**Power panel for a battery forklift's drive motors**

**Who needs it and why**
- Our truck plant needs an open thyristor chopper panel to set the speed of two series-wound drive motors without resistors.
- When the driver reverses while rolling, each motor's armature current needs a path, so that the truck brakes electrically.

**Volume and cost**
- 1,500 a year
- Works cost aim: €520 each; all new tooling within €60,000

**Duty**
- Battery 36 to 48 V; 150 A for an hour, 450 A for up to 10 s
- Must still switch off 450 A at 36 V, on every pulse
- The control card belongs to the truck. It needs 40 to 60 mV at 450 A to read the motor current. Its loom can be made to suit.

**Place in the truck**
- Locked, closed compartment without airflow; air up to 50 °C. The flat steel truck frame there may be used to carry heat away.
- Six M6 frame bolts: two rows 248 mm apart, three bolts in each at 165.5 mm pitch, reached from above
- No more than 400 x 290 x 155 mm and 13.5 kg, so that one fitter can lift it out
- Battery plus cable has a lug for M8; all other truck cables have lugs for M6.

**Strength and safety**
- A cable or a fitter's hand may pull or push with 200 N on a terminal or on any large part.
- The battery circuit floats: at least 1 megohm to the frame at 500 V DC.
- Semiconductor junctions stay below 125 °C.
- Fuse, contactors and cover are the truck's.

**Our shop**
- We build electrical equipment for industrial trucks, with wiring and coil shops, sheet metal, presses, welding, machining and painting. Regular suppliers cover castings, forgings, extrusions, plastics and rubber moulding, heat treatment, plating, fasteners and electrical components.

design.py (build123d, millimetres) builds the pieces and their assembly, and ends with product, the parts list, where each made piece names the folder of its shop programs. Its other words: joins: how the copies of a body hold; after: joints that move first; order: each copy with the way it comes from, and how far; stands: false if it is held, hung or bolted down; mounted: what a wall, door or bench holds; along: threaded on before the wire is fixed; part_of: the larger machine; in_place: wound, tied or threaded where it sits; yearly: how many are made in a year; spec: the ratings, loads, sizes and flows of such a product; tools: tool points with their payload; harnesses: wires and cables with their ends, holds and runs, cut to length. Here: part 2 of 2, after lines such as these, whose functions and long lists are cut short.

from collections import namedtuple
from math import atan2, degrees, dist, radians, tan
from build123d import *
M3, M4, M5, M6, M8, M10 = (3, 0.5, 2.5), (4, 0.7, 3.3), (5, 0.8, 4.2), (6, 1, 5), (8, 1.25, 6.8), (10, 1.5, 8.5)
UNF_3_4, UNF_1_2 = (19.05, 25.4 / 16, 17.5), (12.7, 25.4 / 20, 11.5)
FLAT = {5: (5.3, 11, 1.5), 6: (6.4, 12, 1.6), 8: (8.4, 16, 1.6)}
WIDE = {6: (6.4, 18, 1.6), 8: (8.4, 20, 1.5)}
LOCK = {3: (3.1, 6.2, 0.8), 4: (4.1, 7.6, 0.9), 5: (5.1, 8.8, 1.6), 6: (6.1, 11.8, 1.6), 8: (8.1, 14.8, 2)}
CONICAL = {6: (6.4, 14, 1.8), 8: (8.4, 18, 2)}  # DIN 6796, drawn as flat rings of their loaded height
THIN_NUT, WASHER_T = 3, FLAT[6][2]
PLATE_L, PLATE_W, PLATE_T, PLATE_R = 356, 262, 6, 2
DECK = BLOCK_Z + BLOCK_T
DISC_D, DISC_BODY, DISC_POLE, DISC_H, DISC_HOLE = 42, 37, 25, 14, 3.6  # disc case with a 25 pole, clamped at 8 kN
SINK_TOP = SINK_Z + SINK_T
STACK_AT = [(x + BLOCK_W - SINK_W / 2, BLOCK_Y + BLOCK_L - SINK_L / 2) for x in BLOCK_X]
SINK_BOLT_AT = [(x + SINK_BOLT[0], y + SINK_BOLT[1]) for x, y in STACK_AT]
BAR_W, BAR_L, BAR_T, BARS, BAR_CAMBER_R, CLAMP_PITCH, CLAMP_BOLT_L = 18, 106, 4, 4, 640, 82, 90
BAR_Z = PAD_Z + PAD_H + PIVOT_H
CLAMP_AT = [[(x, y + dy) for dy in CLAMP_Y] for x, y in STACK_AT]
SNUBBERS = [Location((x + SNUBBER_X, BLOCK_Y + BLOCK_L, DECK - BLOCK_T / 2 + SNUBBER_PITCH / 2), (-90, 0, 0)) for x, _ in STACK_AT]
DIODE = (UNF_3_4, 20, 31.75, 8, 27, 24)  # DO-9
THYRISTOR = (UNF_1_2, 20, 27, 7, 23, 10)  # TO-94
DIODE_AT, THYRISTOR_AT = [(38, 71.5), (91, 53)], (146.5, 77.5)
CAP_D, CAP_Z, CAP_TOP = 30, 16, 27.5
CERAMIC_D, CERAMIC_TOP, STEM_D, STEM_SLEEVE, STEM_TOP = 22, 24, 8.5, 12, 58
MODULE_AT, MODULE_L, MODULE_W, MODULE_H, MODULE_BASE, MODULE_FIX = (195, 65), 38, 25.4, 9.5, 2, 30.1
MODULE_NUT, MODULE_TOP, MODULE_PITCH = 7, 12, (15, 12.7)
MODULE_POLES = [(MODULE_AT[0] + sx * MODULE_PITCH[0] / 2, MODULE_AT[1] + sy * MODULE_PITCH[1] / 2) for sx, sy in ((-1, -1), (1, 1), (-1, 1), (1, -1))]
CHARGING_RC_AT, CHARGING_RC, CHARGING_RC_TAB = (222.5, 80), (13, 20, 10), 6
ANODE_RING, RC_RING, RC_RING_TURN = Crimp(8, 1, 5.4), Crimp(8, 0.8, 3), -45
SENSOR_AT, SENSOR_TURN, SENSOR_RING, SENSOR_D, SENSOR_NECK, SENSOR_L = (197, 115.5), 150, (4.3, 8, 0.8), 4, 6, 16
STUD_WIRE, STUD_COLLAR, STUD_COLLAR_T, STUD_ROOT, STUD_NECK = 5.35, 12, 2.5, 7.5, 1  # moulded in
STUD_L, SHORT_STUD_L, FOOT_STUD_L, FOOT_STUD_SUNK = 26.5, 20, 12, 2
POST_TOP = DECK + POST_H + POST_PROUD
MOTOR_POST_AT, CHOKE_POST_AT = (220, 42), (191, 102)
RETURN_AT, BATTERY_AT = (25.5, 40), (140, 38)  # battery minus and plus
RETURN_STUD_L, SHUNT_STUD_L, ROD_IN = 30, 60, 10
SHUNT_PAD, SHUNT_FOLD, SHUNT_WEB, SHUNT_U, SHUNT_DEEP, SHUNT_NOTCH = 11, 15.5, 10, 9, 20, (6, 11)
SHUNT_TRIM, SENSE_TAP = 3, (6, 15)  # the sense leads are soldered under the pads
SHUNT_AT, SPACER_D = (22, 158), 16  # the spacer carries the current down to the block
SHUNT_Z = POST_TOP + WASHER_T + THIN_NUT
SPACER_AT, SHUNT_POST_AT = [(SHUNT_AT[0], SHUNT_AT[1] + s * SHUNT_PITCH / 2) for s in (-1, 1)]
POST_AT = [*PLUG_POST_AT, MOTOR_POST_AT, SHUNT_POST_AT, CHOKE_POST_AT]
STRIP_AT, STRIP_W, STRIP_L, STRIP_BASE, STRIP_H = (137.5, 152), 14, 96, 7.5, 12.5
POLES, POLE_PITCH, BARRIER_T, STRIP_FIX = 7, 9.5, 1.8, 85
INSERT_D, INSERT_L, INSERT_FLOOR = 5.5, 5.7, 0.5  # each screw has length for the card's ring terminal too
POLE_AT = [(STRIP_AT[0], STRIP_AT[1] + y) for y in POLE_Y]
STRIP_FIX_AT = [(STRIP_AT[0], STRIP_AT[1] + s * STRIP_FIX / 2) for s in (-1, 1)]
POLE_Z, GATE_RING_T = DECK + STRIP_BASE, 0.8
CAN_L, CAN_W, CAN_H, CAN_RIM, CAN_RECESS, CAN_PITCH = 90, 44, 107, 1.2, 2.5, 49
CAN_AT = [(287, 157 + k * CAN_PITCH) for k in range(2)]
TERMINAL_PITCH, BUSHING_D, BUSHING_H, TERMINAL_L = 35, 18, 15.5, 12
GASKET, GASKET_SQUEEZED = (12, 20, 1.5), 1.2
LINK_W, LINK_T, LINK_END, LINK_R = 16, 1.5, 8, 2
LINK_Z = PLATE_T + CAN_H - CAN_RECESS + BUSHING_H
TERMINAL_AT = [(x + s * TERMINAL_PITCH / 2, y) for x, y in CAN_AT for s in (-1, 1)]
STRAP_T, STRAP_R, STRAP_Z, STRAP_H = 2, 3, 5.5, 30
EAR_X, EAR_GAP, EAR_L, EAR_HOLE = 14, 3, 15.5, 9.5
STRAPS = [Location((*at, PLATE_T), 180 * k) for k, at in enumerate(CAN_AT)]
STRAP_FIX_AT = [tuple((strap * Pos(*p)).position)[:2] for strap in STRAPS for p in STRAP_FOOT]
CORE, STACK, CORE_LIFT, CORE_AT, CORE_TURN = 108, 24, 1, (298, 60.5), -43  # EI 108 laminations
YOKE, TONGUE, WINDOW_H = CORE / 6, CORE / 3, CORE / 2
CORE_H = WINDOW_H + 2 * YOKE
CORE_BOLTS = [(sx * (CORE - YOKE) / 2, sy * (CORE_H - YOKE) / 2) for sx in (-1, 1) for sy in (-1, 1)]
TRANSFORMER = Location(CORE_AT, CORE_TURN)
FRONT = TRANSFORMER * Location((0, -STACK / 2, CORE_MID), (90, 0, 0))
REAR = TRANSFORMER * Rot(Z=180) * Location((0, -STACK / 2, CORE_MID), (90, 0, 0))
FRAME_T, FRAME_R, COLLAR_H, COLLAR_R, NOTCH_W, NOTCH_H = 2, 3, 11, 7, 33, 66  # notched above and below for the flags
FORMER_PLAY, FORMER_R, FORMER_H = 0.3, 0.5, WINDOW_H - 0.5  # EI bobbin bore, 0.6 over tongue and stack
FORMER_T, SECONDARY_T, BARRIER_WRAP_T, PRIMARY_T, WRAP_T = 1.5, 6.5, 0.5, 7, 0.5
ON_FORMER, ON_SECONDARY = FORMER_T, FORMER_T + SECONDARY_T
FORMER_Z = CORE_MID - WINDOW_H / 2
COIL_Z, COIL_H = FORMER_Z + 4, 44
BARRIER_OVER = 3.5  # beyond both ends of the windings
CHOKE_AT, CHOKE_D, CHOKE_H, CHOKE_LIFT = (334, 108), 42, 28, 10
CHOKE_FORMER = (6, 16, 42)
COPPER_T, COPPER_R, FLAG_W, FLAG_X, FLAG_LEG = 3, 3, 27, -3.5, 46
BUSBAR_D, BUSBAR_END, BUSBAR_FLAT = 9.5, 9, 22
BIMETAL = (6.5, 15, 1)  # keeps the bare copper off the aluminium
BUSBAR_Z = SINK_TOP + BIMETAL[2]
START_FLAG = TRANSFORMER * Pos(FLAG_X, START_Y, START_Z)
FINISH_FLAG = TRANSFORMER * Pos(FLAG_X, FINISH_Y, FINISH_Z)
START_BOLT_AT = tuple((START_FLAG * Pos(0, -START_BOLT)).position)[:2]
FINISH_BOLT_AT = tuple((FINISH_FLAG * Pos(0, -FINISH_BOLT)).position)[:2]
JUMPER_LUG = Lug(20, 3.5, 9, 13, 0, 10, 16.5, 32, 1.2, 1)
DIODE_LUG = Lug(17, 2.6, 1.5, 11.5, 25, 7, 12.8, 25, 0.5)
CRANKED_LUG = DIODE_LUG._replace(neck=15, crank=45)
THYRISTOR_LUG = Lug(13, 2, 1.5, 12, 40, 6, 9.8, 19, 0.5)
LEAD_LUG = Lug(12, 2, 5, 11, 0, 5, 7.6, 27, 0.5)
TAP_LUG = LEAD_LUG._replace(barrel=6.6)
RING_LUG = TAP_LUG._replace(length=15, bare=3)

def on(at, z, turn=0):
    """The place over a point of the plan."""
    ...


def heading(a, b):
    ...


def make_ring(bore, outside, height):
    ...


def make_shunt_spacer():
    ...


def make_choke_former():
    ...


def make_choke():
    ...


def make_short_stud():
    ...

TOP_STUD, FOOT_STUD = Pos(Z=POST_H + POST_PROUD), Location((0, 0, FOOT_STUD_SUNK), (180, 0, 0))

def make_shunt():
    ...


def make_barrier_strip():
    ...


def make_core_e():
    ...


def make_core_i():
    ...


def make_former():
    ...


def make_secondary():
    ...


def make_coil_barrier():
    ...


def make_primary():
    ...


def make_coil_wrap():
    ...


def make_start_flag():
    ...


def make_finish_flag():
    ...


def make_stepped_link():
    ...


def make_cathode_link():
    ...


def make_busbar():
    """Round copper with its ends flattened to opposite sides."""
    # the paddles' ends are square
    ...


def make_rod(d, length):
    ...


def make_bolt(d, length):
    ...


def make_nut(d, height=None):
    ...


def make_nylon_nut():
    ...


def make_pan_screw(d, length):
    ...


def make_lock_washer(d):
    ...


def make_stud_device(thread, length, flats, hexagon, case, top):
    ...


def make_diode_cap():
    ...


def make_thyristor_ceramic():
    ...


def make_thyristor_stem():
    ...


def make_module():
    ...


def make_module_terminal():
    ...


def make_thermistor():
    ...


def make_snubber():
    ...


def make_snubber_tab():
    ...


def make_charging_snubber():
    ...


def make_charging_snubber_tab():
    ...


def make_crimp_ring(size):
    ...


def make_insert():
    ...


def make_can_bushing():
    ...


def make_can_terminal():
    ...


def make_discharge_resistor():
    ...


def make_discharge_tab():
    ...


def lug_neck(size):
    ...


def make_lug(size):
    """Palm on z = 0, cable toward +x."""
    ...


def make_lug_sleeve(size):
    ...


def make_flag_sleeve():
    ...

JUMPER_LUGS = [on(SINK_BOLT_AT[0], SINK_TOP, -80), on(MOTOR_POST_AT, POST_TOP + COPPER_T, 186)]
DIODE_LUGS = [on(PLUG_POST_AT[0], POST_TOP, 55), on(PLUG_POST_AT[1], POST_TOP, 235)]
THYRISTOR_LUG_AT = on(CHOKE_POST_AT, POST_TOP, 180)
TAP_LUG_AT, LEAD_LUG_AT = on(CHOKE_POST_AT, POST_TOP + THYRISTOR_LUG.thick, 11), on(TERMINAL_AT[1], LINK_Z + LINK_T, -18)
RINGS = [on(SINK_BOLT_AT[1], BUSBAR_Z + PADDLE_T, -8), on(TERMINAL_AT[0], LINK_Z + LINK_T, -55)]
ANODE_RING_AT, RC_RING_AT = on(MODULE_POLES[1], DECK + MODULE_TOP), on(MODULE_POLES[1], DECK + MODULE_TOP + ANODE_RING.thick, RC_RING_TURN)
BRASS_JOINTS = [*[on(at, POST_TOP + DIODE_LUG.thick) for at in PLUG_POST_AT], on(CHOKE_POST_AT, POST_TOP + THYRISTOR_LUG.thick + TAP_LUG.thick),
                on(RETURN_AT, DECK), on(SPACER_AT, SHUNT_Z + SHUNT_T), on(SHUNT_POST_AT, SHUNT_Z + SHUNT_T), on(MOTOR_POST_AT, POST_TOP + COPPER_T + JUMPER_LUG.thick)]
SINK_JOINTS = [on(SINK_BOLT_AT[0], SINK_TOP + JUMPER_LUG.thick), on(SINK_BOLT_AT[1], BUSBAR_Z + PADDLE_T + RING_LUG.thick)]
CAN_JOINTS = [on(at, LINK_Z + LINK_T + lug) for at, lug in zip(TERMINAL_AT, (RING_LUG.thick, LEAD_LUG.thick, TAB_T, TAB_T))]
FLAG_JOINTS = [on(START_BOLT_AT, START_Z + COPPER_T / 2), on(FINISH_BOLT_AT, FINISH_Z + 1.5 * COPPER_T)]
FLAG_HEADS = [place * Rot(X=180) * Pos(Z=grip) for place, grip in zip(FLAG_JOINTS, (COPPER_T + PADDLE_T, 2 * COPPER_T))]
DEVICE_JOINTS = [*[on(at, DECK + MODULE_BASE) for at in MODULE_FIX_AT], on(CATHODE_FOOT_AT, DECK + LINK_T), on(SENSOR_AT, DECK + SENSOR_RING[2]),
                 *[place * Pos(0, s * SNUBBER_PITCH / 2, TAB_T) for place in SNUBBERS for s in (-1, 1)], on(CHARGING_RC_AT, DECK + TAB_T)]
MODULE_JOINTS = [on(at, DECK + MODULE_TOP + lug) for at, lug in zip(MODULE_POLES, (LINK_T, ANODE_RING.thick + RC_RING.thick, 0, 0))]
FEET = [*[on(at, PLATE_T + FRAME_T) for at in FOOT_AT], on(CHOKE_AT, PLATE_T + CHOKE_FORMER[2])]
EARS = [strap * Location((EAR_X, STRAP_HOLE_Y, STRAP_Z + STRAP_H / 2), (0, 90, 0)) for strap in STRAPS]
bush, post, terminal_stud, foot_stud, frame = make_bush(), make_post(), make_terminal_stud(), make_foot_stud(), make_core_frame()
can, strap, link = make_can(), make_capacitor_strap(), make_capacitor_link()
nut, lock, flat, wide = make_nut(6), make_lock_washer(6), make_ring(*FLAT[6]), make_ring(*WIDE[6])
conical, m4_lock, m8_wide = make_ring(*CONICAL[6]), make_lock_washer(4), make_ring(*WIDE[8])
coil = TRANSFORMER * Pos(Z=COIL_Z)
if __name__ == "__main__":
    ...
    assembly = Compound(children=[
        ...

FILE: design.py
        *[on(at, BAR_Z + BARS * BAR_T, 30) * make_bolt(10, CLAMP_BOLT_L) for pair in CLAMP_AT for at in pair],  # Clamp bolt
        *[place * make_snubber() for place in SNUBBERS],  # Snubber
        *[place * Rot(Z=turn) * make_snubber_tab() for place in SNUBBERS for turn in (0, 180)],  # Snubber tab
        *[on(at, DECK, -10) * make_stud_device(*DIODE) for at in DIODE_AT],  # Stud diode
        *[on(at, DECK) * make_diode_cap() for at in DIODE_AT],  # Diode cap
        on(THYRISTOR_AT, DECK) * make_stud_device(*THYRISTOR),  # Stud thyristor-1
        on(THYRISTOR_AT, DECK) * make_thyristor_ceramic(),  # Thyristor ceramic-1
        on(THYRISTOR_AT, DECK) * make_thyristor_stem(),  # Thyristor stem-1
        on(MODULE_AT, DECK) * make_module(),  # Charging thyristor-1
        *[on(at, DECK + MODULE_TOP) * make_module_terminal() for at in MODULE_POLES],  # Module terminal
        on(MODULE_POLES[0], DECK + MODULE_TOP, 180) * make_cathode_link(),  # Cathode link-1
        on(CHARGING_RC_AT, DECK) * make_charging_snubber(),  # Charging snubber-1
        on(CHARGING_RC_AT, DECK) * make_charging_snubber_tab(),  # Charging snubber tab-1
        RC_RING_AT * make_crimp_ring(RC_RING),  # Charging snubber ring-1
        ANODE_RING_AT * make_crimp_ring(ANODE_RING),  # Anode ring-1
        on(SENSOR_AT, DECK, SENSOR_TURN) * make_thermistor(),  # Thermistor-1
        *[on(at, DECK) * post for at in POST_AT],  # Post
        *[on(at, DECK) * TOP_STUD * terminal_stud for at in POST_AT[:-1]],  # Terminal stud
        on(CHOKE_POST_AT, DECK) * TOP_STUD * make_short_stud(),  # Short stud-1
        *[on(at, DECK) * FOOT_STUD * foot_stud for at in POST_AT],  # Foot stud
        on(RETURN_AT, DECK + RETURN_STUD_L - ROD_IN) * make_rod(6, RETURN_STUD_L),  # Return stud-1
        on(SPACER_AT, DECK + SHUNT_STUD_L - ROD_IN) * make_rod(6, SHUNT_STUD_L),  # Shunt stud-1
        on(SPACER_AT, DECK) * make_shunt_spacer(),  # Shunt spacer-1
        on(SHUNT_AT, SHUNT_Z) * make_shunt(),  # Shunt-1
        *[place * flat for place in BRASS_JOINTS],  # Brass washer
        *[place * Pos(Z=WASHER_T) * lock for place in BRASS_JOINTS],  # Bronze lock washer
        *[place * Pos(Z=2 * WASHER_T) * nut for place in BRASS_JOINTS],  # Brass nut
        on(SHUNT_POST_AT, POST_TOP) * flat,  # Brass washer-8
        on(SHUNT_POST_AT, POST_TOP + WASHER_T) * make_nut(6, THIN_NUT),  # Thin brass nut-1
        on(BATTERY_AT, DECK) * make_ring(*FLAT[8]),  # Washer M8-1
        on(BATTERY_AT, DECK + FLAT[8][2]) * make_lock_washer(8),  # Lock washer M8-1
        on(BATTERY_AT, DECK + FLAT[8][2] + LOCK[8][2]) * make_bolt(8, 20),  # Battery bolt-1
        on(STRIP_AT, DECK) * make_barrier_strip(),  # Barrier strip-1
        *[on(at, POLE_Z) * make_insert() for at in POLE_AT],  # Strip insert
        *[on(at, POLE_Z + GATE_RING_T) * make_lock_washer(3) for at in POLE_AT],  # Lock washer M3
        *[on(at, POLE_Z + GATE_RING_T + LOCK[3][2]) * make_pan_screw(3, 6) for at in POLE_AT],  # Terminal screw
        *[on(at, POLE_Z) * make_pan_screw(4, 16) for at in STRIP_FIX_AT],  # Strip screw
        *[place * strap for place in STRAPS],  # Capacitor strap
        *[on(at, PLATE_T + STRAP_T) * m4_lock for at in STRAP_FIX_AT],  # Lock washer M4
        *[on(at, PLATE_T + STRAP_T + LOCK[4][2]) * make_pan_screw(4, 8) for at in STRAP_FIX_AT],  # Strap screw
        *[place * m4_lock for place in DEVICE_JOINTS + MODULE_JOINTS],  # Lock washer M4
        *[place * Pos(Z=LOCK[4][2]) * make_pan_screw(4, 10) for place in DEVICE_JOINTS],  # Device screw
        *[place * Pos(Z=LOCK[4][2]) * make_pan_screw(4, 8) for place in MODULE_JOINTS],  # Module screw
        *[place * Pos(Z=EAR_GAP / 2 + STRAP_T) * make_bolt(4, 16) for place in EARS],  # Strap bolt
        *[place * Rot(X=180) * Pos(Z=EAR_GAP / 2 + STRAP_T) * make_nylon_nut() for place in EARS],  # Strap nut
        *[on(at, PLATE_T) * can for at in CAN_AT],  # Capacitor
        *[on(at, LINK_Z) * make_can_bushing() for at in TERMINAL_AT],  # Capacitor bushing
        *[on(at, LINK_Z - BUSHING_H) * make_ring(*GASKET) for at in TERMINAL_AT],  # Capacitor gasket
        *[on(at, LINK_Z) * make_can_terminal() for at in TERMINAL_AT],  # Capacitor terminal
        *[Pos(x, y + CAN_PITCH / 2, LINK_Z) * link for x, y in TERMINAL_AT[:2]],  # Capacitor link
        on(CAN_AT[1], LINK_Z + LINK_T) * make_discharge_resistor(),  # Discharge resistor-1
        *[on(at, LINK_Z + LINK_T, turn) * make_discharge_tab() for at, turn in zip(TERMINAL_AT[2:], (0, 180))],  # Discharge tab
        *[place * lock for place in CAN_JOINTS],  # Lock washer M6
        *[place * Pos(Z=WASHER_T) * nut for place in CAN_JOINTS],  # Nut M6
        FRONT * make_core_e(),  # Core E-1
        FRONT * make_core_i(),  # Core I-1
        TRANSFORMER * Pos(Z=FORMER_Z) * make_former(),  # Former-1
        coil * make_secondary(),  # Secondary-1
        coil * Pos(Z=-BARRIER_OVER) * make_coil_barrier(),  # Coil barrier-1
        coil * make_primary(),  # Primary-1
        coil * make_coil_wrap(),  # Coil wrap-1
        START_FLAG * make_start_flag(),  # Start flag-1
        FINISH_FLAG * make_finish_flag(),  # Finish flag-1
        START_FLAG * make_flag_sleeve(),  # Flag sleeve-1
        *[face * frame for face in (FRONT, REAR)],  # Core frame
        *[FRONT * Pos(*p, FRAME_T) * make_pan_screw(5, 35) for p in CORE_BOLTS],  # Core screw
        *[REAR * Pos(*p, FRAME_T) * make_nut(5) for p in CORE_BOLTS],  # Core nut
        on(CHOKE_AT, PLATE_T) * make_choke_former(),  # Choke former-1
        on(CHOKE_AT, PLATE_T + CHOKE_LIFT) * make_choke(),  # Choke-1
        *[place * make_ring(*FLAT[5]) for place in FEET],  # Washer M5
        *[place * Pos(Z=FLAT[5][2]) * make_lock_washer(5) for place in FEET],  # Lock washer M5
        *[place * Pos(Z=FLAT[5][2] + LOCK[5][2]) * make_pan_screw(5, 10) for place in FEET[:-1]],  # Foot screw
        FEET[-1] * Pos(Z=FLAT[5][2] + LOCK[5][2]) * make_pan_screw(5, 50),  # Choke screw-1
        on(SINK_BOLT_AT[1], SINK_TOP) * make_ring(*BIMETAL),  # Bimetal washer-1
        on(SINK_BOLT_AT[1], BUSBAR_Z + BUSBAR_D / 2, heading(SINK_BOLT_AT[1], START_BOLT_AT)) * make_busbar(),  # Busbar-1
        on(MOTOR_POST_AT, POST_TOP, heading(MOTOR_POST_AT, FINISH_BOLT_AT)) * make_stepped_link(),  # Stepped link-1
        FLAG_HEADS[0] * Pos(Z=WIDE[8][2]) * make_bolt(8, 25),  # Flag bolt-1
        FLAG_HEADS[1] * Pos(Z=WIDE[8][2]) * make_bolt(8, 20),  # Link bolt-1
        *[place * m8_wide for place in FLAG_JOINTS + FLAG_HEADS],  # Wide washer M8
        *[place * Pos(Z=WIDE[8][2]) * make_ring(*CONICAL[8]) for place in FLAG_JOINTS],  # Conical washer M8
        *[place * Pos(Z=WIDE[8][2] + CONICAL[8][2]) * make_nut(8) for place in FLAG_JOINTS],  # Nut M8
        *[place * wide for place in SINK_JOINTS],  # Wide washer M6
        *[place * Pos(Z=WASHER_T) * conical for place in SINK_JOINTS],  # Conical washer M6
        *[place * Pos(Z=WASHER_T + CONICAL[6][2]) * make_bolt(6, 20) for place in SINK_JOINTS],  # Sink bolt
        *[place * make_lug(JUMPER_LUG) for place in JUMPER_LUGS],  # Jumper lug
        *[place * make_lug_sleeve(JUMPER_LUG) for place in JUMPER_LUGS],  # Jumper sleeve
        DIODE_LUGS[0] * make_lug(DIODE_LUG),  # Diode lug-1
        DIODE_LUGS[0] * make_lug_sleeve(DIODE_LUG),  # Diode lug sleeve-1
        DIODE_LUGS[1] * make_lug(CRANKED_LUG),  # Cranked lug-1
        DIODE_LUGS[1] * make_lug_sleeve(CRANKED_LUG),  # Cranked lug sleeve-1
        THYRISTOR_LUG_AT * make_lug(THYRISTOR_LUG),  # Thyristor lug-1
        THYRISTOR_LUG_AT * make_lug_sleeve(THYRISTOR_LUG),  # Thyristor lug sleeve-1
        LEAD_LUG_AT * make_lug(LEAD_LUG),  # Lead lug-1
        LEAD_LUG_AT * make_lug_sleeve(LEAD_LUG),  # Lead lug sleeve-1
        TAP_LUG_AT * make_lug(TAP_LUG),  # Tap lug-1
        TAP_LUG_AT * make_lug_sleeve(TAP_LUG),  # Tap lug sleeve-1
        *[place * make_lug(RING_LUG) for place in RINGS],  # Ring terminal
        *[place * make_lug_sleeve(RING_LUG) for place in RINGS],  # Ring sleeve
    ])


def made(name, material, finish, **more):
    return {name: {"folder": name.lower().replace(" ", "_"), "material": material, "finish": finish, **more}}


def bought(what, material, finish, grams, **more):
    return {"bought": what, "material": material, "finish": finish, "grams": grams, **more}


def thread(size, start, end, male=True):
    return [{"male": male, "d": size[0], "pitch": size[1], "from": [0, 0, start], "to": [0, 0, end]}]


def copies(name, *numbers):
    return [f"{name}-{n}" for n in numbers]


def every(name, count):
    return copies(name, *range(1, count + 1))


def put(*groups, way=(0, 0, 1), travel=130):
    """One step for each group of copies."""
    return [{"put": [g] if isinstance(g, str) else g, "from": list(way), "travel": travel} for g in groups]


def screwed(name, first, *numbers):
    """M4 screws after their lock washers, whose numbers go on from first."""
    return copies("Lock washer M4", *[first + n for n in numbers]), copies(name, *numbers)


def wound(*layers):
    return [{"put": [layer], "in_place": "wound"} for layer in layers]


def spot(place, *local):
    return [round(v, 2) for v in (place * Pos(*local)).position]


def way(place, *local):
    return [round(v, 3) for v in ((place * Pos(*local)).position - place.position).normalized()]


def lug_end(copy, seat, place, size, **more):
    neck = place * lug_neck(size)
    return {"on": seat, "drawn": copy, "by": "ring M6", "at": spot(neck, size.length, 0, size.barrel / 2), "out": way(neck, 1, 0, 0), "row": [0, 0, 1], **more}


def lead_end(copy, place, at, out=(0, 0, 1), by="lead"):
    return {"on": copy, "by": by, "at": spot(place, *at), "out": way(place, *out)}


def ring_end(copy, d, at, z, side):
    return {"on": copy, "by": f"ring M{d}", "at": [*at, z], "out": [side, 0, 0], "row": [0, 0, 1]}


def crimp_end(copy, place, size, **more):
    return {**lead_end(copy, place, (size.length, 0, size.barrel / 2 + size.thick / 4), (1, 0, 0)), **more}


def pole_end(pole, side):
    return ring_end(f"Strip insert-{pole}", 3, POLE_AT[pole - 1], POLE_Z, side)


def coil_end(side):
    """The secondary starts at the coil's foot and ends at its top, in the middle of the rear frame's notches."""
    return lead_end("Secondary-1", TRANSFORMER, (-FLAG_X, STACK / 2 + FORMER_PLAY + ON_FORMER + SECONDARY_T / 2, COIL_Z + (1 + side) * COIL_H / 2), (0, 0, side))


def choke_end(angle):
    return lead_end("Choke-1", on(CHOKE_AT, PLATE_T + CHOKE_LIFT + CHOKE_H, angle), ((CHOKE_D + CHOKE_FORMER[1]) / 4, 0, 0))


def gate_end(angle):
    return lead_end("Disc thyristor-1", on(STACK_AT[1], DECK + DISC_H / 2, angle), (DISC_BODY / 2, 0, 0), (1, 0, 0))


def sense_end(side):
    return lead_end("Shunt-1", on(SHUNT_AT, SHUNT_Z), (SENSE_TAP[0], side * SENSE_TAP[1], 0), BELOW, "solder")


def thermistor_end(side):
    return lead_end("Thermistor-1", on(SENSOR_AT, DECK, SENSOR_TURN), (SENSOR_L, side * SENSOR_D / 4, SENSOR_D / 2), (1, 0, 0))


def harness(name, net, wire, amps, a, b, length, *points, **run):
    """One wire between two ends."""
    return {"name": name, "ends": {"a": a, "b": b}, "runs": [{"via": ["a", length, *map(list, points), "b"], **run}], "wires": [[net, "a.1", "b.1", wire, amps]]}


def signal(name, net, wire, a, b, *run):
    """A thin lead to the strip, laid before the upper sinks cover it."""
    return {**harness(name, net, wire, 0.5, a, b, *run), "after": "Disc thyristor-1"}


STUD_DIODE, STUD_THYRISTOR = "stud diode DO-9 with lead, stud anode, 400 V 250 A", "fast stud thyristor TO-94 with leads, 400 V 110 A"
CAPACITOR = "oval commutation capacitor 100 uF 250 V 50 A, 90 x 44 x 107"
DISCHARGE_UNIT = "potted discharge resistor with two tabs for M6, 15 kohm 5 W"
MODULE, RC_UNIT = "thyristor module SOT-227, insulated base, 1200 V 50 A", "potted RC snubber with two tabs, 0.47 uF 630 V, 4.7 ohm 5 W"
SMALL_RC_UNIT = "potted RC snubber with a tab and a lead with ring M4, 0.047 uF 630 V, 22 ohm 3 W"
LUGS = [f"tubular cable lug {mm2} mm2, M6, with heat-shrink sleeve" for mm2 in (95, 50, 25, 16, 10)]
BLACK, STEEL, BRASS = "#1e1e1e plastic", "zinc steel", {"material": "brass", "finish": "brass"}
OUT = way(FRONT, 0, 0, 1)
IN = way(REAR, 0, 0, 1)
BELOW, HAND = (0, 0, -1), 200
SLEEVED = {"cover": "white sleeve", "dressed": True}  # glass sleeving on the windings' leads
BLOCKS = ["Diode block-1", "Thyristor block-1"]
LOCKED = [[*copies("Foot stud", 1, 2, 4), *copies("Clamp bolt", 1, 2), "Return stud-1", "Shunt stud-1"],
          [*copies("Foot stud", 3, 5), *copies("Clamp bolt", 3, 4), *every("Strip screw", 2)]]
POST_STUDS = [[top, f"Foot stud-{n}"] for n, top in enumerate([*every("Terminal stud", 4), "Short stud-1"], 1)]

product = {
    "name": "Forklift thyristor traction panel",
    "yearly": 1500,
    "part_of": "battery forklift truck",
    "stands": False,
    "mounted": ["Baseplate-1"],
    "spec": {
        "volts": 48, "amps": 150, "watts": 7200, "watts_lost": 260,  # watts pass through to the motor; the card limits peaks to 450 A
        "ka": 3, "ip": 0, "cooling": "conduction into the truck frame",  # fuse, contactors and cover are the truck's
        "size": [360, PLATE_W, 138], "grams": 11900,
        "swap": {"pull": [0, 0, 1], "grip": "Baseplate-1", "release": "bolts", "live": False, "tools": True},
        "mates": [*[[stud, "stud M6"] for stud in [*every("Terminal stud", 4), "Return stud-1"]], ["Battery bolt-1", "stud M8"],
                  ["Jumper lug-1", "lug M6"], ["Diode lug-1", "lug M6"], ["Core E-1", f"EI core {CORE}"], ["Former-1", f"EI bobbin {CORE}"]],
        "loads": [{"on": "Terminal stud-3", "newtons": HAND, "way": [0, -1, 0], "at": [*MOTOR_POST_AT, POST_TOP + 10]},  # the truck's motor cable
                  {"on": "Core I-1", "newtons": HAND, "way": IN, "at": spot(FRONT, 0, (CORE_H - YOKE) / 2, 0)},
                  {"on": "Capacitor-1", "newtons": HAND, "way": [0, 1, 0], "at": [CAN_AT[0][0], CAN_AT[0][1] - CAN_W / 2, CAN_H]},
                  {"on": "Shunt-1", "newtons": HAND, "way": [0, 0, -1], "at": [SHUNT_AT[0] - SHUNT_FOLD - SHUNT_U, SHUNT_AT[1], SHUNT_Z]}],
    },
    "pieces": {
        **made("Baseplate", "aluminium 6061-T6", "aluminium"),
        **made("Left sheet", "silicone", "#55555a rubber"),  # both sheets are ceramic-filled, on glass cloth, 1.5 W/mK
        **made("Right sheet", "silicone", "#55555a rubber"),
        **made("Diode block", "aluminium 6061-T6", "aluminium"),
        **made("Thyristor block", "aluminium 6061-T6", "aluminium"),
        **made("Upper sink", "aluminium 6061-T6", "aluminium"),
        **made("Bush", "bakelite", BLACK),
        **made("Bolt tube", "phenolic laminate", "brown plastic"),
        **made("Clamp housing", "bakelite", BLACK),
        **made("Pressure pad", "mild steel S235", STEEL),
        **made("Pivot", "alloy steel 42CrMo4", STEEL),
        **made("Clamp bar", "spring steel", STEEL),
        **made("Post", "BMC", "#55534e plastic"),
        **made("Terminal stud", "brass C260", "brass", threads=thread(M6, STUD_NECK, STUD_L)),
        **made("Short stud", "brass C260", "brass", threads=thread(M6, STUD_NECK, SHORT_STUD_L)),
        **made("Foot stud", "brass C260", "brass", threads=thread(M6, STUD_NECK, FOOT_STUD_L)),
        **made("Shunt spacer", "brass C360", "tin"),
        **made("Shunt", "brass C260", "#9a8f68 metal"),
        **made("Barrier strip", "bakelite", BLACK),
        **made("Capacitor strap", "structural steel S355", STEEL),
        **made("Capacitor link", "copper ETP", "copper"),
        **made("Cathode link", "copper ETP", "tin"),
        **made("Choke former", "phenolic laminate", "brown plastic"),
        **made("Choke", "copper winding", "#333333 paint"),
        # the transformer is dipped and painted as a whole, terminals masked, not piece by piece
        **made("Core E", "electrical steel M270-35A", "#333333 paint"),
        **made("Core I", "electrical steel M270-35A", "#333333 paint"),
        **made("Core frame", "structural steel S355", "#333333 paint"),
        **made("Former", "insulation winding", BLACK),
        **made("Secondary", "copper winding", "#333333 paint"),
        **made("Coil barrier", "insulation winding", BLACK),
        **made("Primary", "copper winding", "#333333 paint"),
        **made("Coil wrap", "insulation winding", "#333333 paint"),
        **made("Start flag", "copper ETP", "tin"),
        **made("Finish flag", "copper ETP", "tin"),
        **made("Busbar", "copper ETP", "copper"),
        **made("Stepped link", "copper ETP", "copper"),
        "Disc thyristor": bought("fast disc thyristor 25 pole with gate leads, 600 V 500 A, turn-off 20 us, 8 kN", "copper and ceramic", "white", 85),
        "Disc diode": bought("fast-recovery disc diode 25 pole, anode down, 600 V 500 A, 8 kN", "copper and ceramic", "white", 85),
        "Snubber": bought(RC_UNIT, "epoxy", BLACK, 16),
        "Snubber tab": bought(RC_UNIT, "copper, tinned", "tin", 1),
        "Stud diode": bought(STUD_DIODE, "copper", "nickel", 200, threads=thread(UNF_3_4, 0, -DIODE[1])),
        "Diode cap": bought(STUD_DIODE, "silicone", "#c4502c rubber", 5),
        "Stud thyristor": bought(STUD_THYRISTOR, "copper", "nickel", 75, threads=thread(UNF_1_2, 0, -THYRISTOR[1])),
        "Thyristor ceramic": bought(STUD_THYRISTOR, "ceramic", "#e4e0d0 plastic", 18),
        "Thyristor stem": bought(STUD_THYRISTOR, "copper", "#5a5444 plastic", 15),
        "Charging thyristor": bought(MODULE, "epoxy", BLACK, 22),
        "Module terminal": bought(MODULE, "copper", "nickel", 2, threads=thread(M4, 0, -MODULE_NUT - 1, male=False)),
        "Charging snubber": bought(SMALL_RC_UNIT, "epoxy", BLACK, 4),
        "Charging snubber tab": bought(SMALL_RC_UNIT, "copper, tinned", "tin", 0.6),
        "Charging snubber ring": bought(SMALL_RC_UNIT, "copper, tinned", "tin", 0.6),
        "Anode ring": bought("crimp ring terminal 6 mm2, M4, DIN 46234", "copper, tinned", "tin", 1.4),
        "Thermistor": bought("NTC thermistor 10 kohm in a ring lug M4, insulated, with two leads", "copper, tinned", "tin", 1.5),
        "Capacitor": bought(CAPACITOR, "tinned steel", "#8d897a metal", 560),
        "Capacitor bushing": bought(CAPACITOR, "phenolic", "#3c3830 plastic", 6),
        "Capacitor gasket": bought(CAPACITOR, "silicone", "#8c3a2c rubber", 0.2),
        "Capacitor terminal": bought(CAPACITOR, "brass", "tin", 4, threads=thread(M6, 0, TERMINAL_L)),
        "Discharge resistor": bought(DISCHARGE_UNIT, "epoxy", BLACK, 6),
        "Discharge tab": bought(DISCHARGE_UNIT, "copper, tinned", "tin", 1.3),
        "Flag sleeve": bought("adhesive-lined heat-shrink sleeve 32 mm", "rubber", "#444444 rubber", 1, flexible=True),
        "Jumper lug": bought("narrow-palm " + LUGS[0], "copper, tinned", "tin", 35),
        "Jumper sleeve": bought("narrow-palm " + LUGS[0], "pvc", "#1c64c8 plastic", 3),
        "Diode lug": bought(LUGS[1], "copper, tinned", "tin", 17),
        "Diode lug sleeve": bought(LUGS[1], "pvc", "#555555 plastic", 1),
        "Cranked lug": bought("45 degree " + LUGS[1], "copper, tinned", "tin", 18),
        "Cranked lug sleeve": bought("45 degree " + LUGS[1], "pvc", "#555555 plastic", 1),
        "Thyristor lug": bought(LUGS[2], "copper, tinned", "tin", 7),
        "Thyristor lug sleeve": bought(LUGS[2], "pvc", "#d8483c plastic", 1),
        "Lead lug": bought(LUGS[3], "copper, tinned", "tin", 5),
        "Lead lug sleeve": bought(LUGS[3], "pvc", "#4a4844 plastic", 1),
        "Tap lug": bought(LUGS[4], "copper, tinned", "tin", 4),
        "Tap lug sleeve": bought(LUGS[4], "pvc", "#4a4844 plastic", 1),
        "Ring terminal": bought(LUGS[4], "copper, tinned", "tin", 4),
        "Ring sleeve": bought(LUGS[4], "pvc", "#d8d060 plastic", 0.5),
        "Strip insert": bought("blind knurled moulding insert M3 x 5.7", "brass", "nickel", 0.8, threads=thread(M3, 0, INSERT_FLOOR - INSERT_L, male=False)),
        "Centring pin": bought("slotted spring pin ISO 8752 3 x 10, heavy duty, 6.32 kN", "spring steel", "oiled spring steel", 0.33),
        "Block bolt": {"bought": "ISO4017 M6x35"},
        "Clamp bolt": {"bought": "ISO4017 M10x90"},
        "Sink bolt": {"bought": "ISO4017 M6x20"},
        "Battery bolt": {"bought": "ISO4017 M8x20"},
        "Flag bolt": {"bought": "ISO4017 M8x25"},
        "Link bolt": {"bought": "ISO4017 M8x20"},
        "Strap bolt": {"bought": "ISO4017 M4x16"},
        "Terminal screw": {"bought": "ISO7045 M3x6"},
        "Strip screw": {"bought": "ISO7045 M4x16"},
        "Strap screw": {"bought": "ISO7045 M4x8"},
        "Device screw": {"bought": "ISO7045 M4x10"},
        "Module screw": {"bought": "ISO7045 M4x8"},
        "Foot screw": {"bought": "ISO7045 M5x10"},
        "Choke screw": {"bought": "ISO7045 M5x50", "material": "stainless steel 304", "finish": "stainless steel"},  # not magnetic
        "Core screw": {"bought": "ISO7045 M5x35", "finish": "blackened steel"},
        "Core nut": {"bought": "ISO4032 M5", "finish": "blackened steel"},
        "Strap nut": {"bought": "ISO10511 M4"},
        "Nut M6": {"bought": "ISO4032 M6"},
        "Nut M8": {"bought": "ISO4032 M8"},
        "Return stud": {"bought": "ROD M6x30", **BRASS},
        "Shunt stud": {"bought": "ROD M6x60", **BRASS},
        "Brass nut": {"bought": "ISO4032 M6", **BRASS},
        "Thin brass nut": {"bought": "ISO4035 M6", **BRASS},
        "Brass washer": {"bought": "ISO7089 M6", **BRASS},
        "Washer M5": bought("thick flat washer M5, 5.3 x 11 x 1.5", STEEL, STEEL, 0.9),
        "Washer M8": {"bought": "ISO7089 M8"},
        "Wide washer M6": bought("large or penny washer ISO7093 M6, 18 x 1.6, zinc steel", STEEL, STEEL, 2.8),
        "Wide washer M8": bought("flat washer M8, 8.4 x 20 x 1.5", STEEL, STEEL, 3),
        "Conical washer M6": bought("conical spring washer M6, DIN 6796, 6.4 x 14 x 1.5", "spring steel", STEEL, 1.4),
        "Conical washer M8": bought("conical spring washer M8, DIN 6796, 8.4 x 18 x 2", "spring steel", STEEL, 3.1),
        "Bimetal washer": bought("copper-clad aluminium contact washer M6, 6.5 x 15 x 1", "aluminium and copper", "copper", 0.6),
        "Lock washer M3": bought("spring lock washer M3, DIN 127 B, 3.1 x 6.2 x 0.8", STEEL, STEEL, 0.1),
        "Lock washer M4": bought("spring lock washer M4, DIN 127 B, 4.1 x 7.6 x 0.9", STEEL, STEEL, 0.2),
        "Lock washer M5": bought("spring lock washer M5, DIN 7980, square section, 5.1 x 8.8 x 1.6", STEEL, STEEL, 0.5),
        "Lock washer M6": bought("spring lock washer M6, DIN 127 B, 6.1 x 11.8 x 1.6", STEEL, STEEL, 0.9),
        "Lock washer M8": bought("spring lock washer M8, DIN 127 B, 8.1 x 14.8 x 2", STEEL, STEEL, 1.6),
        "Bronze lock washer": bought("bronze spring lock washer M6, DIN 127 B, 6.1 x 11.8 x 1.6", "phosphor bronze", "bronze", 1),
    },
    "joins": [
        *[[f"Post-{n}", stud, "overmould"] for n, studs in enumerate(POST_STUDS, 1) for stud in studs],
        *[["Barrier strip-1", insert, "overmould"] for insert in every("Strip insert", POLES)],
        *[[pin, host, "press"] for pin, host in zip(every("Centring pin", 4), [*BLOCKS, *every("Upper sink", 2)])],
        *[[f"Capacitor strap-{n}", f"Capacitor-{n}", "clamp"] for n in (1, 2)],
        *[["Primary-1", f"{end} flag-1", "solder"] for end in ("Start", "Finish")],  # the tinned flags, lapped over the foil's ends
        *[[f"{a}-1", f"{b}-1", "glue"] for a, b in [("Former", "Secondary"), ("Secondary", "Coil barrier"), ("Coil barrier", "Primary"), ("Primary", "Coil wrap"), ("Former", "Core E"), ("Choke former", "Choke")]],  # varnish
        *[[screw, nut, "glue"] for screw, nut in zip(every("Core screw", 4), copies("Core nut", 3, 4, 1, 2))],  # the same varnish locks them
        ["Flag sleeve-1", "Start flag-1", "glue"],  # its adhesive lining
        *[[screw, BLOCKS[side], "glue"] for side, screws in enumerate(LOCKED) for screw in screws],  # threadlocker
        *[[bolt, "Baseplate-1", "glue"] for bolt in every("Block bolt", 4)],
    ],
    "order": [  # lugs are crimped onto their leads first and go on with them
        *put("Baseplate-1", "Left sheet-1", "Right sheet-1", BLOCKS, every("Bush", 4), every("Wide washer M6", 4), every("Conical washer M6", 4), every("Block bolt", 4)),
        *put(*[[f"Stud diode-{n}", f"Diode cap-{n}"] for n in (1, 2)], ["Stud thyristor-1", "Thyristor ceramic-1", "Thyristor stem-1"]),
        *[step for n, studs in enumerate(POST_STUDS, 1) for step in ({"group": f"post {n}", "steps": put(studs, f"Post-{n}")}, *put(f"@post {n}"))],
        *put(["Return stud-1", "Shunt stud-1"], ["Shunt spacer-1", "Brass washer-8"], "Thin brass nut-1", "Shunt-1", "Washer M8-1", "Lock washer M8-1", "Battery bolt-1"),
        *put(["Charging thyristor-1", *every("Module terminal", 4)], *screwed("Device screw", 4, 1, 2), ["Cathode link-1", "Thermistor-1"]),
        *put(*screwed("Device screw", 4, 3, 4), *screwed("Module screw", 13, 1, 3, 4)),
        {"group": "strip", "steps": put(every("Strip insert", POLES), "Barrier strip-1")},
        *put("@strip", every("Strip screw", 2), every("Centring pin", 2), "Disc diode-1", "Disc thyristor-1"),
        *put(every("Lock washer M3", POLES), every("Terminal screw", POLES), travel=10),
        *[step for n in (1, 2) for step in ({"group": f"sink {n}", "steps": put(f"Upper sink-{n}") + put(f"Centring pin-{n + 2}", way=BELOW)}, *put(f"@sink {n}"))],
        *put(every("Bolt tube", 4), every("Clamp housing", 2), every("Pressure pad", 2), every("Pivot", 2)),
        *put(*[copies("Clamp bar", 2 * k + 1, 2 * k + 2) for k in range(BARS)], every("Clamp bolt", 4)),
        *put(*[[f"Snubber-{n}", *copies("Snubber tab", 2 * n - 1, 2 * n)] for n in (1, 2)], *screwed("Device screw", 4, 5, 6, 7, 8), way=(0, 1, 0), travel=45),
        *put(every("Capacitor strap", 2), *screwed("Strap screw", 0, 1, 2, 3, 4)),
        *put(*[[f"Capacitor-{n}", *[f"Capacitor {part}-{k}" for part in ("gasket", "bushing", "terminal") for k in (2 * n - 1, 2 * n)]] for n in (1, 2)], every("Capacitor link", 2),
             ["Discharge resistor-1", *every("Discharge tab", 2)]),
        *[step for n, s in ((1, 1), (2, -1)) for step in put(f"Strap bolt-{n}", way=(s, 0, 0), travel=18) + put(f"Strap nut-{n}", way=(-s, 0, 0), travel=10)],
        {"group": "primary", "steps": put("Primary-1", "Start flag-1") + put("Finish flag-1", way=OUT)},
        {"group": "coil", "steps": [*put("Former-1"), *wound("Secondary-1", "Coil barrier-1"),
                                    *put("@primary"),  # the foil gets its flags while flat, and is wound onto the barrier
                                    *wound("Coil wrap-1"), {"put": ["Flag sleeve-1"], "in_place": "threaded"}]},
        {"group": "transformer", "steps": [*put("Core E-1", "@coil", "Core I-1"), *put("Core frame-1", way=OUT), *put("Core frame-2", way=IN),
                                           *put(every("Core screw", 4), way=OUT), *put(every("Core nut", 4), way=IN), *put("Stepped link-1", way=OUT),
                                           *put("Wide washer M8-4", "Link bolt-1", way=BELOW), *put("Wide washer M8-2", "Conical washer M8-2", "Nut M8-2", travel=20)]},
        {"group": "choke", "steps": put("Choke former-1", "Choke-1")},
        *put("@transformer", "@choke", every("Washer M5", 5), every("Lock washer M5", 5), [*every("Foot screw", 4), "Choke screw-1"]),
        *put("Anode ring-1", ["Charging snubber-1", "Charging snubber tab-1", "Charging snubber ring-1"], *screwed("Device screw", 4, 9)),
        *put(*screwed("Module screw", 13, 2), ["Thyristor lug-1", "Thyristor lug sleeve-1"], ["Tap lug-1", "Tap lug sleeve-1"], "Bimetal washer-1"),
        *put("Busbar-1", way=(0.25, -0.97, 0), travel=170),
        *put("Wide washer M8-3", way=BELOW, travel=20), {"put": ["Flag bolt-1"], "path": [[0, 0, -25.5], [60 * v for v in OUT]]},
        *put("Wide washer M8-1", "Conical washer M8-1", "Nut M8-1", travel=20),
        *put(*[[f"{a}-{n}", f"{b}-{n}"] for a, b in (("Jumper lug", "Jumper sleeve"), ("Ring terminal", "Ring sleeve")) for n in (1, 2)]),
        *put(["Diode lug-1", "Diode lug sleeve-1"], ["Cranked lug-1", "Cranked lug sleeve-1"], ["Lead lug-1", "Lead lug sleeve-1"]),
        *put(every("Brass washer", 7) + copies("Wide washer M6", 5, 6), every("Bronze lock washer", 7) + copies("Conical washer M6", 5, 6) + every("Lock washer M6", 4)),
        *put(every("Brass nut", 7) + every("Nut M6", 4) + every("Sink bolt", 2)),
    ],
    "harnesses": [
        harness("Jumper", "MOTOR", "95 mm2 silicone black", 150, lug_end("Jumper sleeve-1", "Upper sink-1", JUMPER_LUGS[0], JUMPER_LUG, mm2=95), lug_end("Jumper sleeve-2", "Terminal stud-3", JUMPER_LUGS[1], JUMPER_LUG, mm2=95), 86,
                (120, 66, 74), (128, 53, 70), (142, 42, 67), (159, 38, 65)),
        harness("Left diode lead", "PLUG1", "50 mm2 silicone black", 75, lead_end("Diode cap-1", on(DIODE_AT[0], DECK), (0, 0, CAP_TOP)), lug_end("Diode lug sleeve-1", "Terminal stud-1", DIODE_LUGS[0], DIODE_LUG, mm2=50), 128,
                (37, 73, 72), (39, 78, 88), (48, 85, 101), (63, 90, 105), (77, 91, 98), (83, 86, 85), (79, 76, 74)),
        harness("Right diode lead", "PLUG2", "50 mm2 silicone black", 75, lead_end("Diode cap-2", on(DIODE_AT[1], DECK), (0, 0, CAP_TOP)), lug_end("Cranked lug sleeve-1", "Terminal stud-2", DIODE_LUGS[1], CRANKED_LUG, mm2=50), 120,
                (91, 53, 78), (88, 56, 95), (79, 59, 107), (66, 62, 111), (55, 65, 106), (49, 68, 95), (49, 72, 84), dressed=True),
        harness("Thyristor lead", "CHOKE", "25 mm2 silicone red", 40, lead_end("Thyristor stem-1", on(THYRISTOR_AT, DECK), (0, 0, STEM_TOP)), lug_end("Thyristor lug sleeve-1", "Short stud-1", THYRISTOR_LUG_AT, THYRISTOR_LUG, mm2=25), 75,
                (147, 78, 94), (147, 83, 101), (147, 92, 103), (148, 100, 99), (150, 104, 91), (154, 104, 82), (160, 102, 75), dressed=True, cover="red sleeve"),
        harness("Capacitor lead", "CATHODE", "10 mm2 silicone black", 50, lug_end("Ring sleeve-2", "Capacitor link-1", RINGS[1], RING_LUG), lug_end("Ring sleeve-1", "Upper sink-2", RINGS[0], RING_LUG), 140,
                (297, 124, 127), (309, 121, 113), (316, 123, 96), (312, 122, 76), (294, 119, 68), (272, 117, 73), dressed=True),
        {"name": "Winding starts",  # the starts of choke and secondary share a sleeve and a lug
         "ends": {"lug": lug_end("Lead lug sleeve-1", "Capacitor link-2", LEAD_LUG_AT, LEAD_LUG, fitted_in_place=True), "choke": choke_end(200), "coil": coil_end(-1)},
         "holds": {"y": {"at": [325, 103, 68], "along": [-0.4, -0.15, -0.9]}},
         "runs": [{"via": ["lug", 96, [355, 139, 130], [362, 127, 121], [355, 117, 108], [343, 110, 93], [331, 106, 79], "y"], **SLEEVED}, {"via": ["y", 25, "choke"], **SLEEVED},
                  {"via": ["y", 102, [323, 94, 56], [330, 83, 46], [338, 77, 32], [337, 74, 19], [328, 72, 12], [318, 71, 13], [313, 71, 20], "coil"], **SLEEVED}],
         "wires": [["CAP", "lug.1", "choke.1", "10 mm2 PTFE white", 40], ["CAP", "lug.1", "coil.1", "6 mm2 PTFE white", 30]]},
        harness("Choke finish", "CHOKE", "10 mm2 PTFE white", 40, choke_end(130), lug_end("Tap lug sleeve-1", "Short stud-1", TAP_LUG_AT, TAP_LUG, fitted_in_place=True), 220,
                (325, 119, 62), (330, 120, 80), (332, 122, 103), (320, 120, 123), (301, 118, 131), (280, 116, 124), (273, 120, 100), (262, 123, 72), (245, 115, 60), **SLEEVED),
        {**harness("Secondary finish", "RING", "6 mm2 PTFE white", 30, coil_end(1), crimp_end("Module terminal-2", ANODE_RING_AT, ANODE_RING, drawn="Anode ring-1", by="ring M4", row=[0, 0, 1]), 212,
                   (317, 75, 87), (328, 84, 101), (327, 96, 107), (313, 107, 94), (298, 114, 60), (270, 112, 42), (246, 96, 38), (231, 77, 41), **SLEEVED), "after": "@choke"},
        {**harness("Snubber lead", "RING", "AWG22 PTFE black", 0.4, lead_end("Charging snubber-1", on(CHARGING_RC_AT, DECK), (2, -22, CHARGING_RC[2])),
                   crimp_end("Charging snubber ring-1", RC_RING_AT, RC_RING), 23, (223, 58, 45), (216, 59, 45)), "after": "Charging snubber-1"},

        signal("Turn-off gate", "G2", "AWG24 white", lead_end("Thyristor ceramic-1", on(THYRISTOR_AT, DECK), (6, 5, CERAMIC_TOP)), pole_end(1, 1), 150,
               (155, 90, 70), (165, 110, 83), (159, 120, 99), (151, 122, 100), (151, 123, 70), (152, 123, 45)),
        signal("Turn-off cathode", "K2", "AWG24 red", lead_end("Thyristor stem-1", on(THYRISTOR_AT, DECK), (-4, 4, STEM_TOP)), pole_end(2, 1), 118,
               (139, 86, 100), (137, 100, 104), (143, 118, 100), (149, 130, 75), (152, 133, 45)),
        signal("Thermistor lead", "TEMP", "AWG24 white", thermistor_end(1), pole_end(3, 1), 44, (168, 133, 31), (158, 141, 34)),
        {"name": "Sensor leads", "after": "Disc thyristor-1",  # the shunt's pair runs under the left sink
         "ends": {"low": sense_end(-1), "high": sense_end(1), "common": pole_end(4, 1), "sense": pole_end(5, 1), "ntc": thermistor_end(-1)},
         "holds": {"shunt": {"at": [37, 180, 35], "along": [0.5, 0.85, 0]}, "strip": {"at": [162, 174, 33], "along": [0, -1, 0]}},
         "runs": [["low", 56, [29, 148, 42], [31, 164, 35], "shunt"], ["high", 28, "shunt"],
                  {"via": ["shunt", 182, [52, 200, 33], [78, 204, 32], [110, 204, 34], [126, 204, 46], [142, 206, 42], [158, 203, 31], [164, 188, 31], "strip"], "cover": "twisted"},
                  ["strip", 22, "sense"], ["strip", 33, [160, 158, 35], "common"], ["common", 52, [159, 148, 33], [171, 135, 30], "ntc"]],
         "wires": [["SENSE", "high.1", "sense.1", "AWG24 red", 0.01], ["COMMON", "low.1", "common.1", "AWG24 white", 0.01], ["COMMON", "common.1", "ntc.1", "AWG24 white", 0.01]]},
        signal("Main gate", "G1", "AWG24 white", gate_end(165), pole_end(6, 1), 105,
               (158, 190, 36), (151, 198, 45), (149, 198, 68), (144, 192, 56), (151, 180, 42)),
        signal("Main cathode", "K1", "AWG24 red", gate_end(150), pole_end(7, -1), 135,
               (160, 198, 36), (152, 202, 46), (151, 201, 66), (145, 196, 76), (139, 200, 60), (131, 197, 46), (123, 187, 38)),
    ],
}
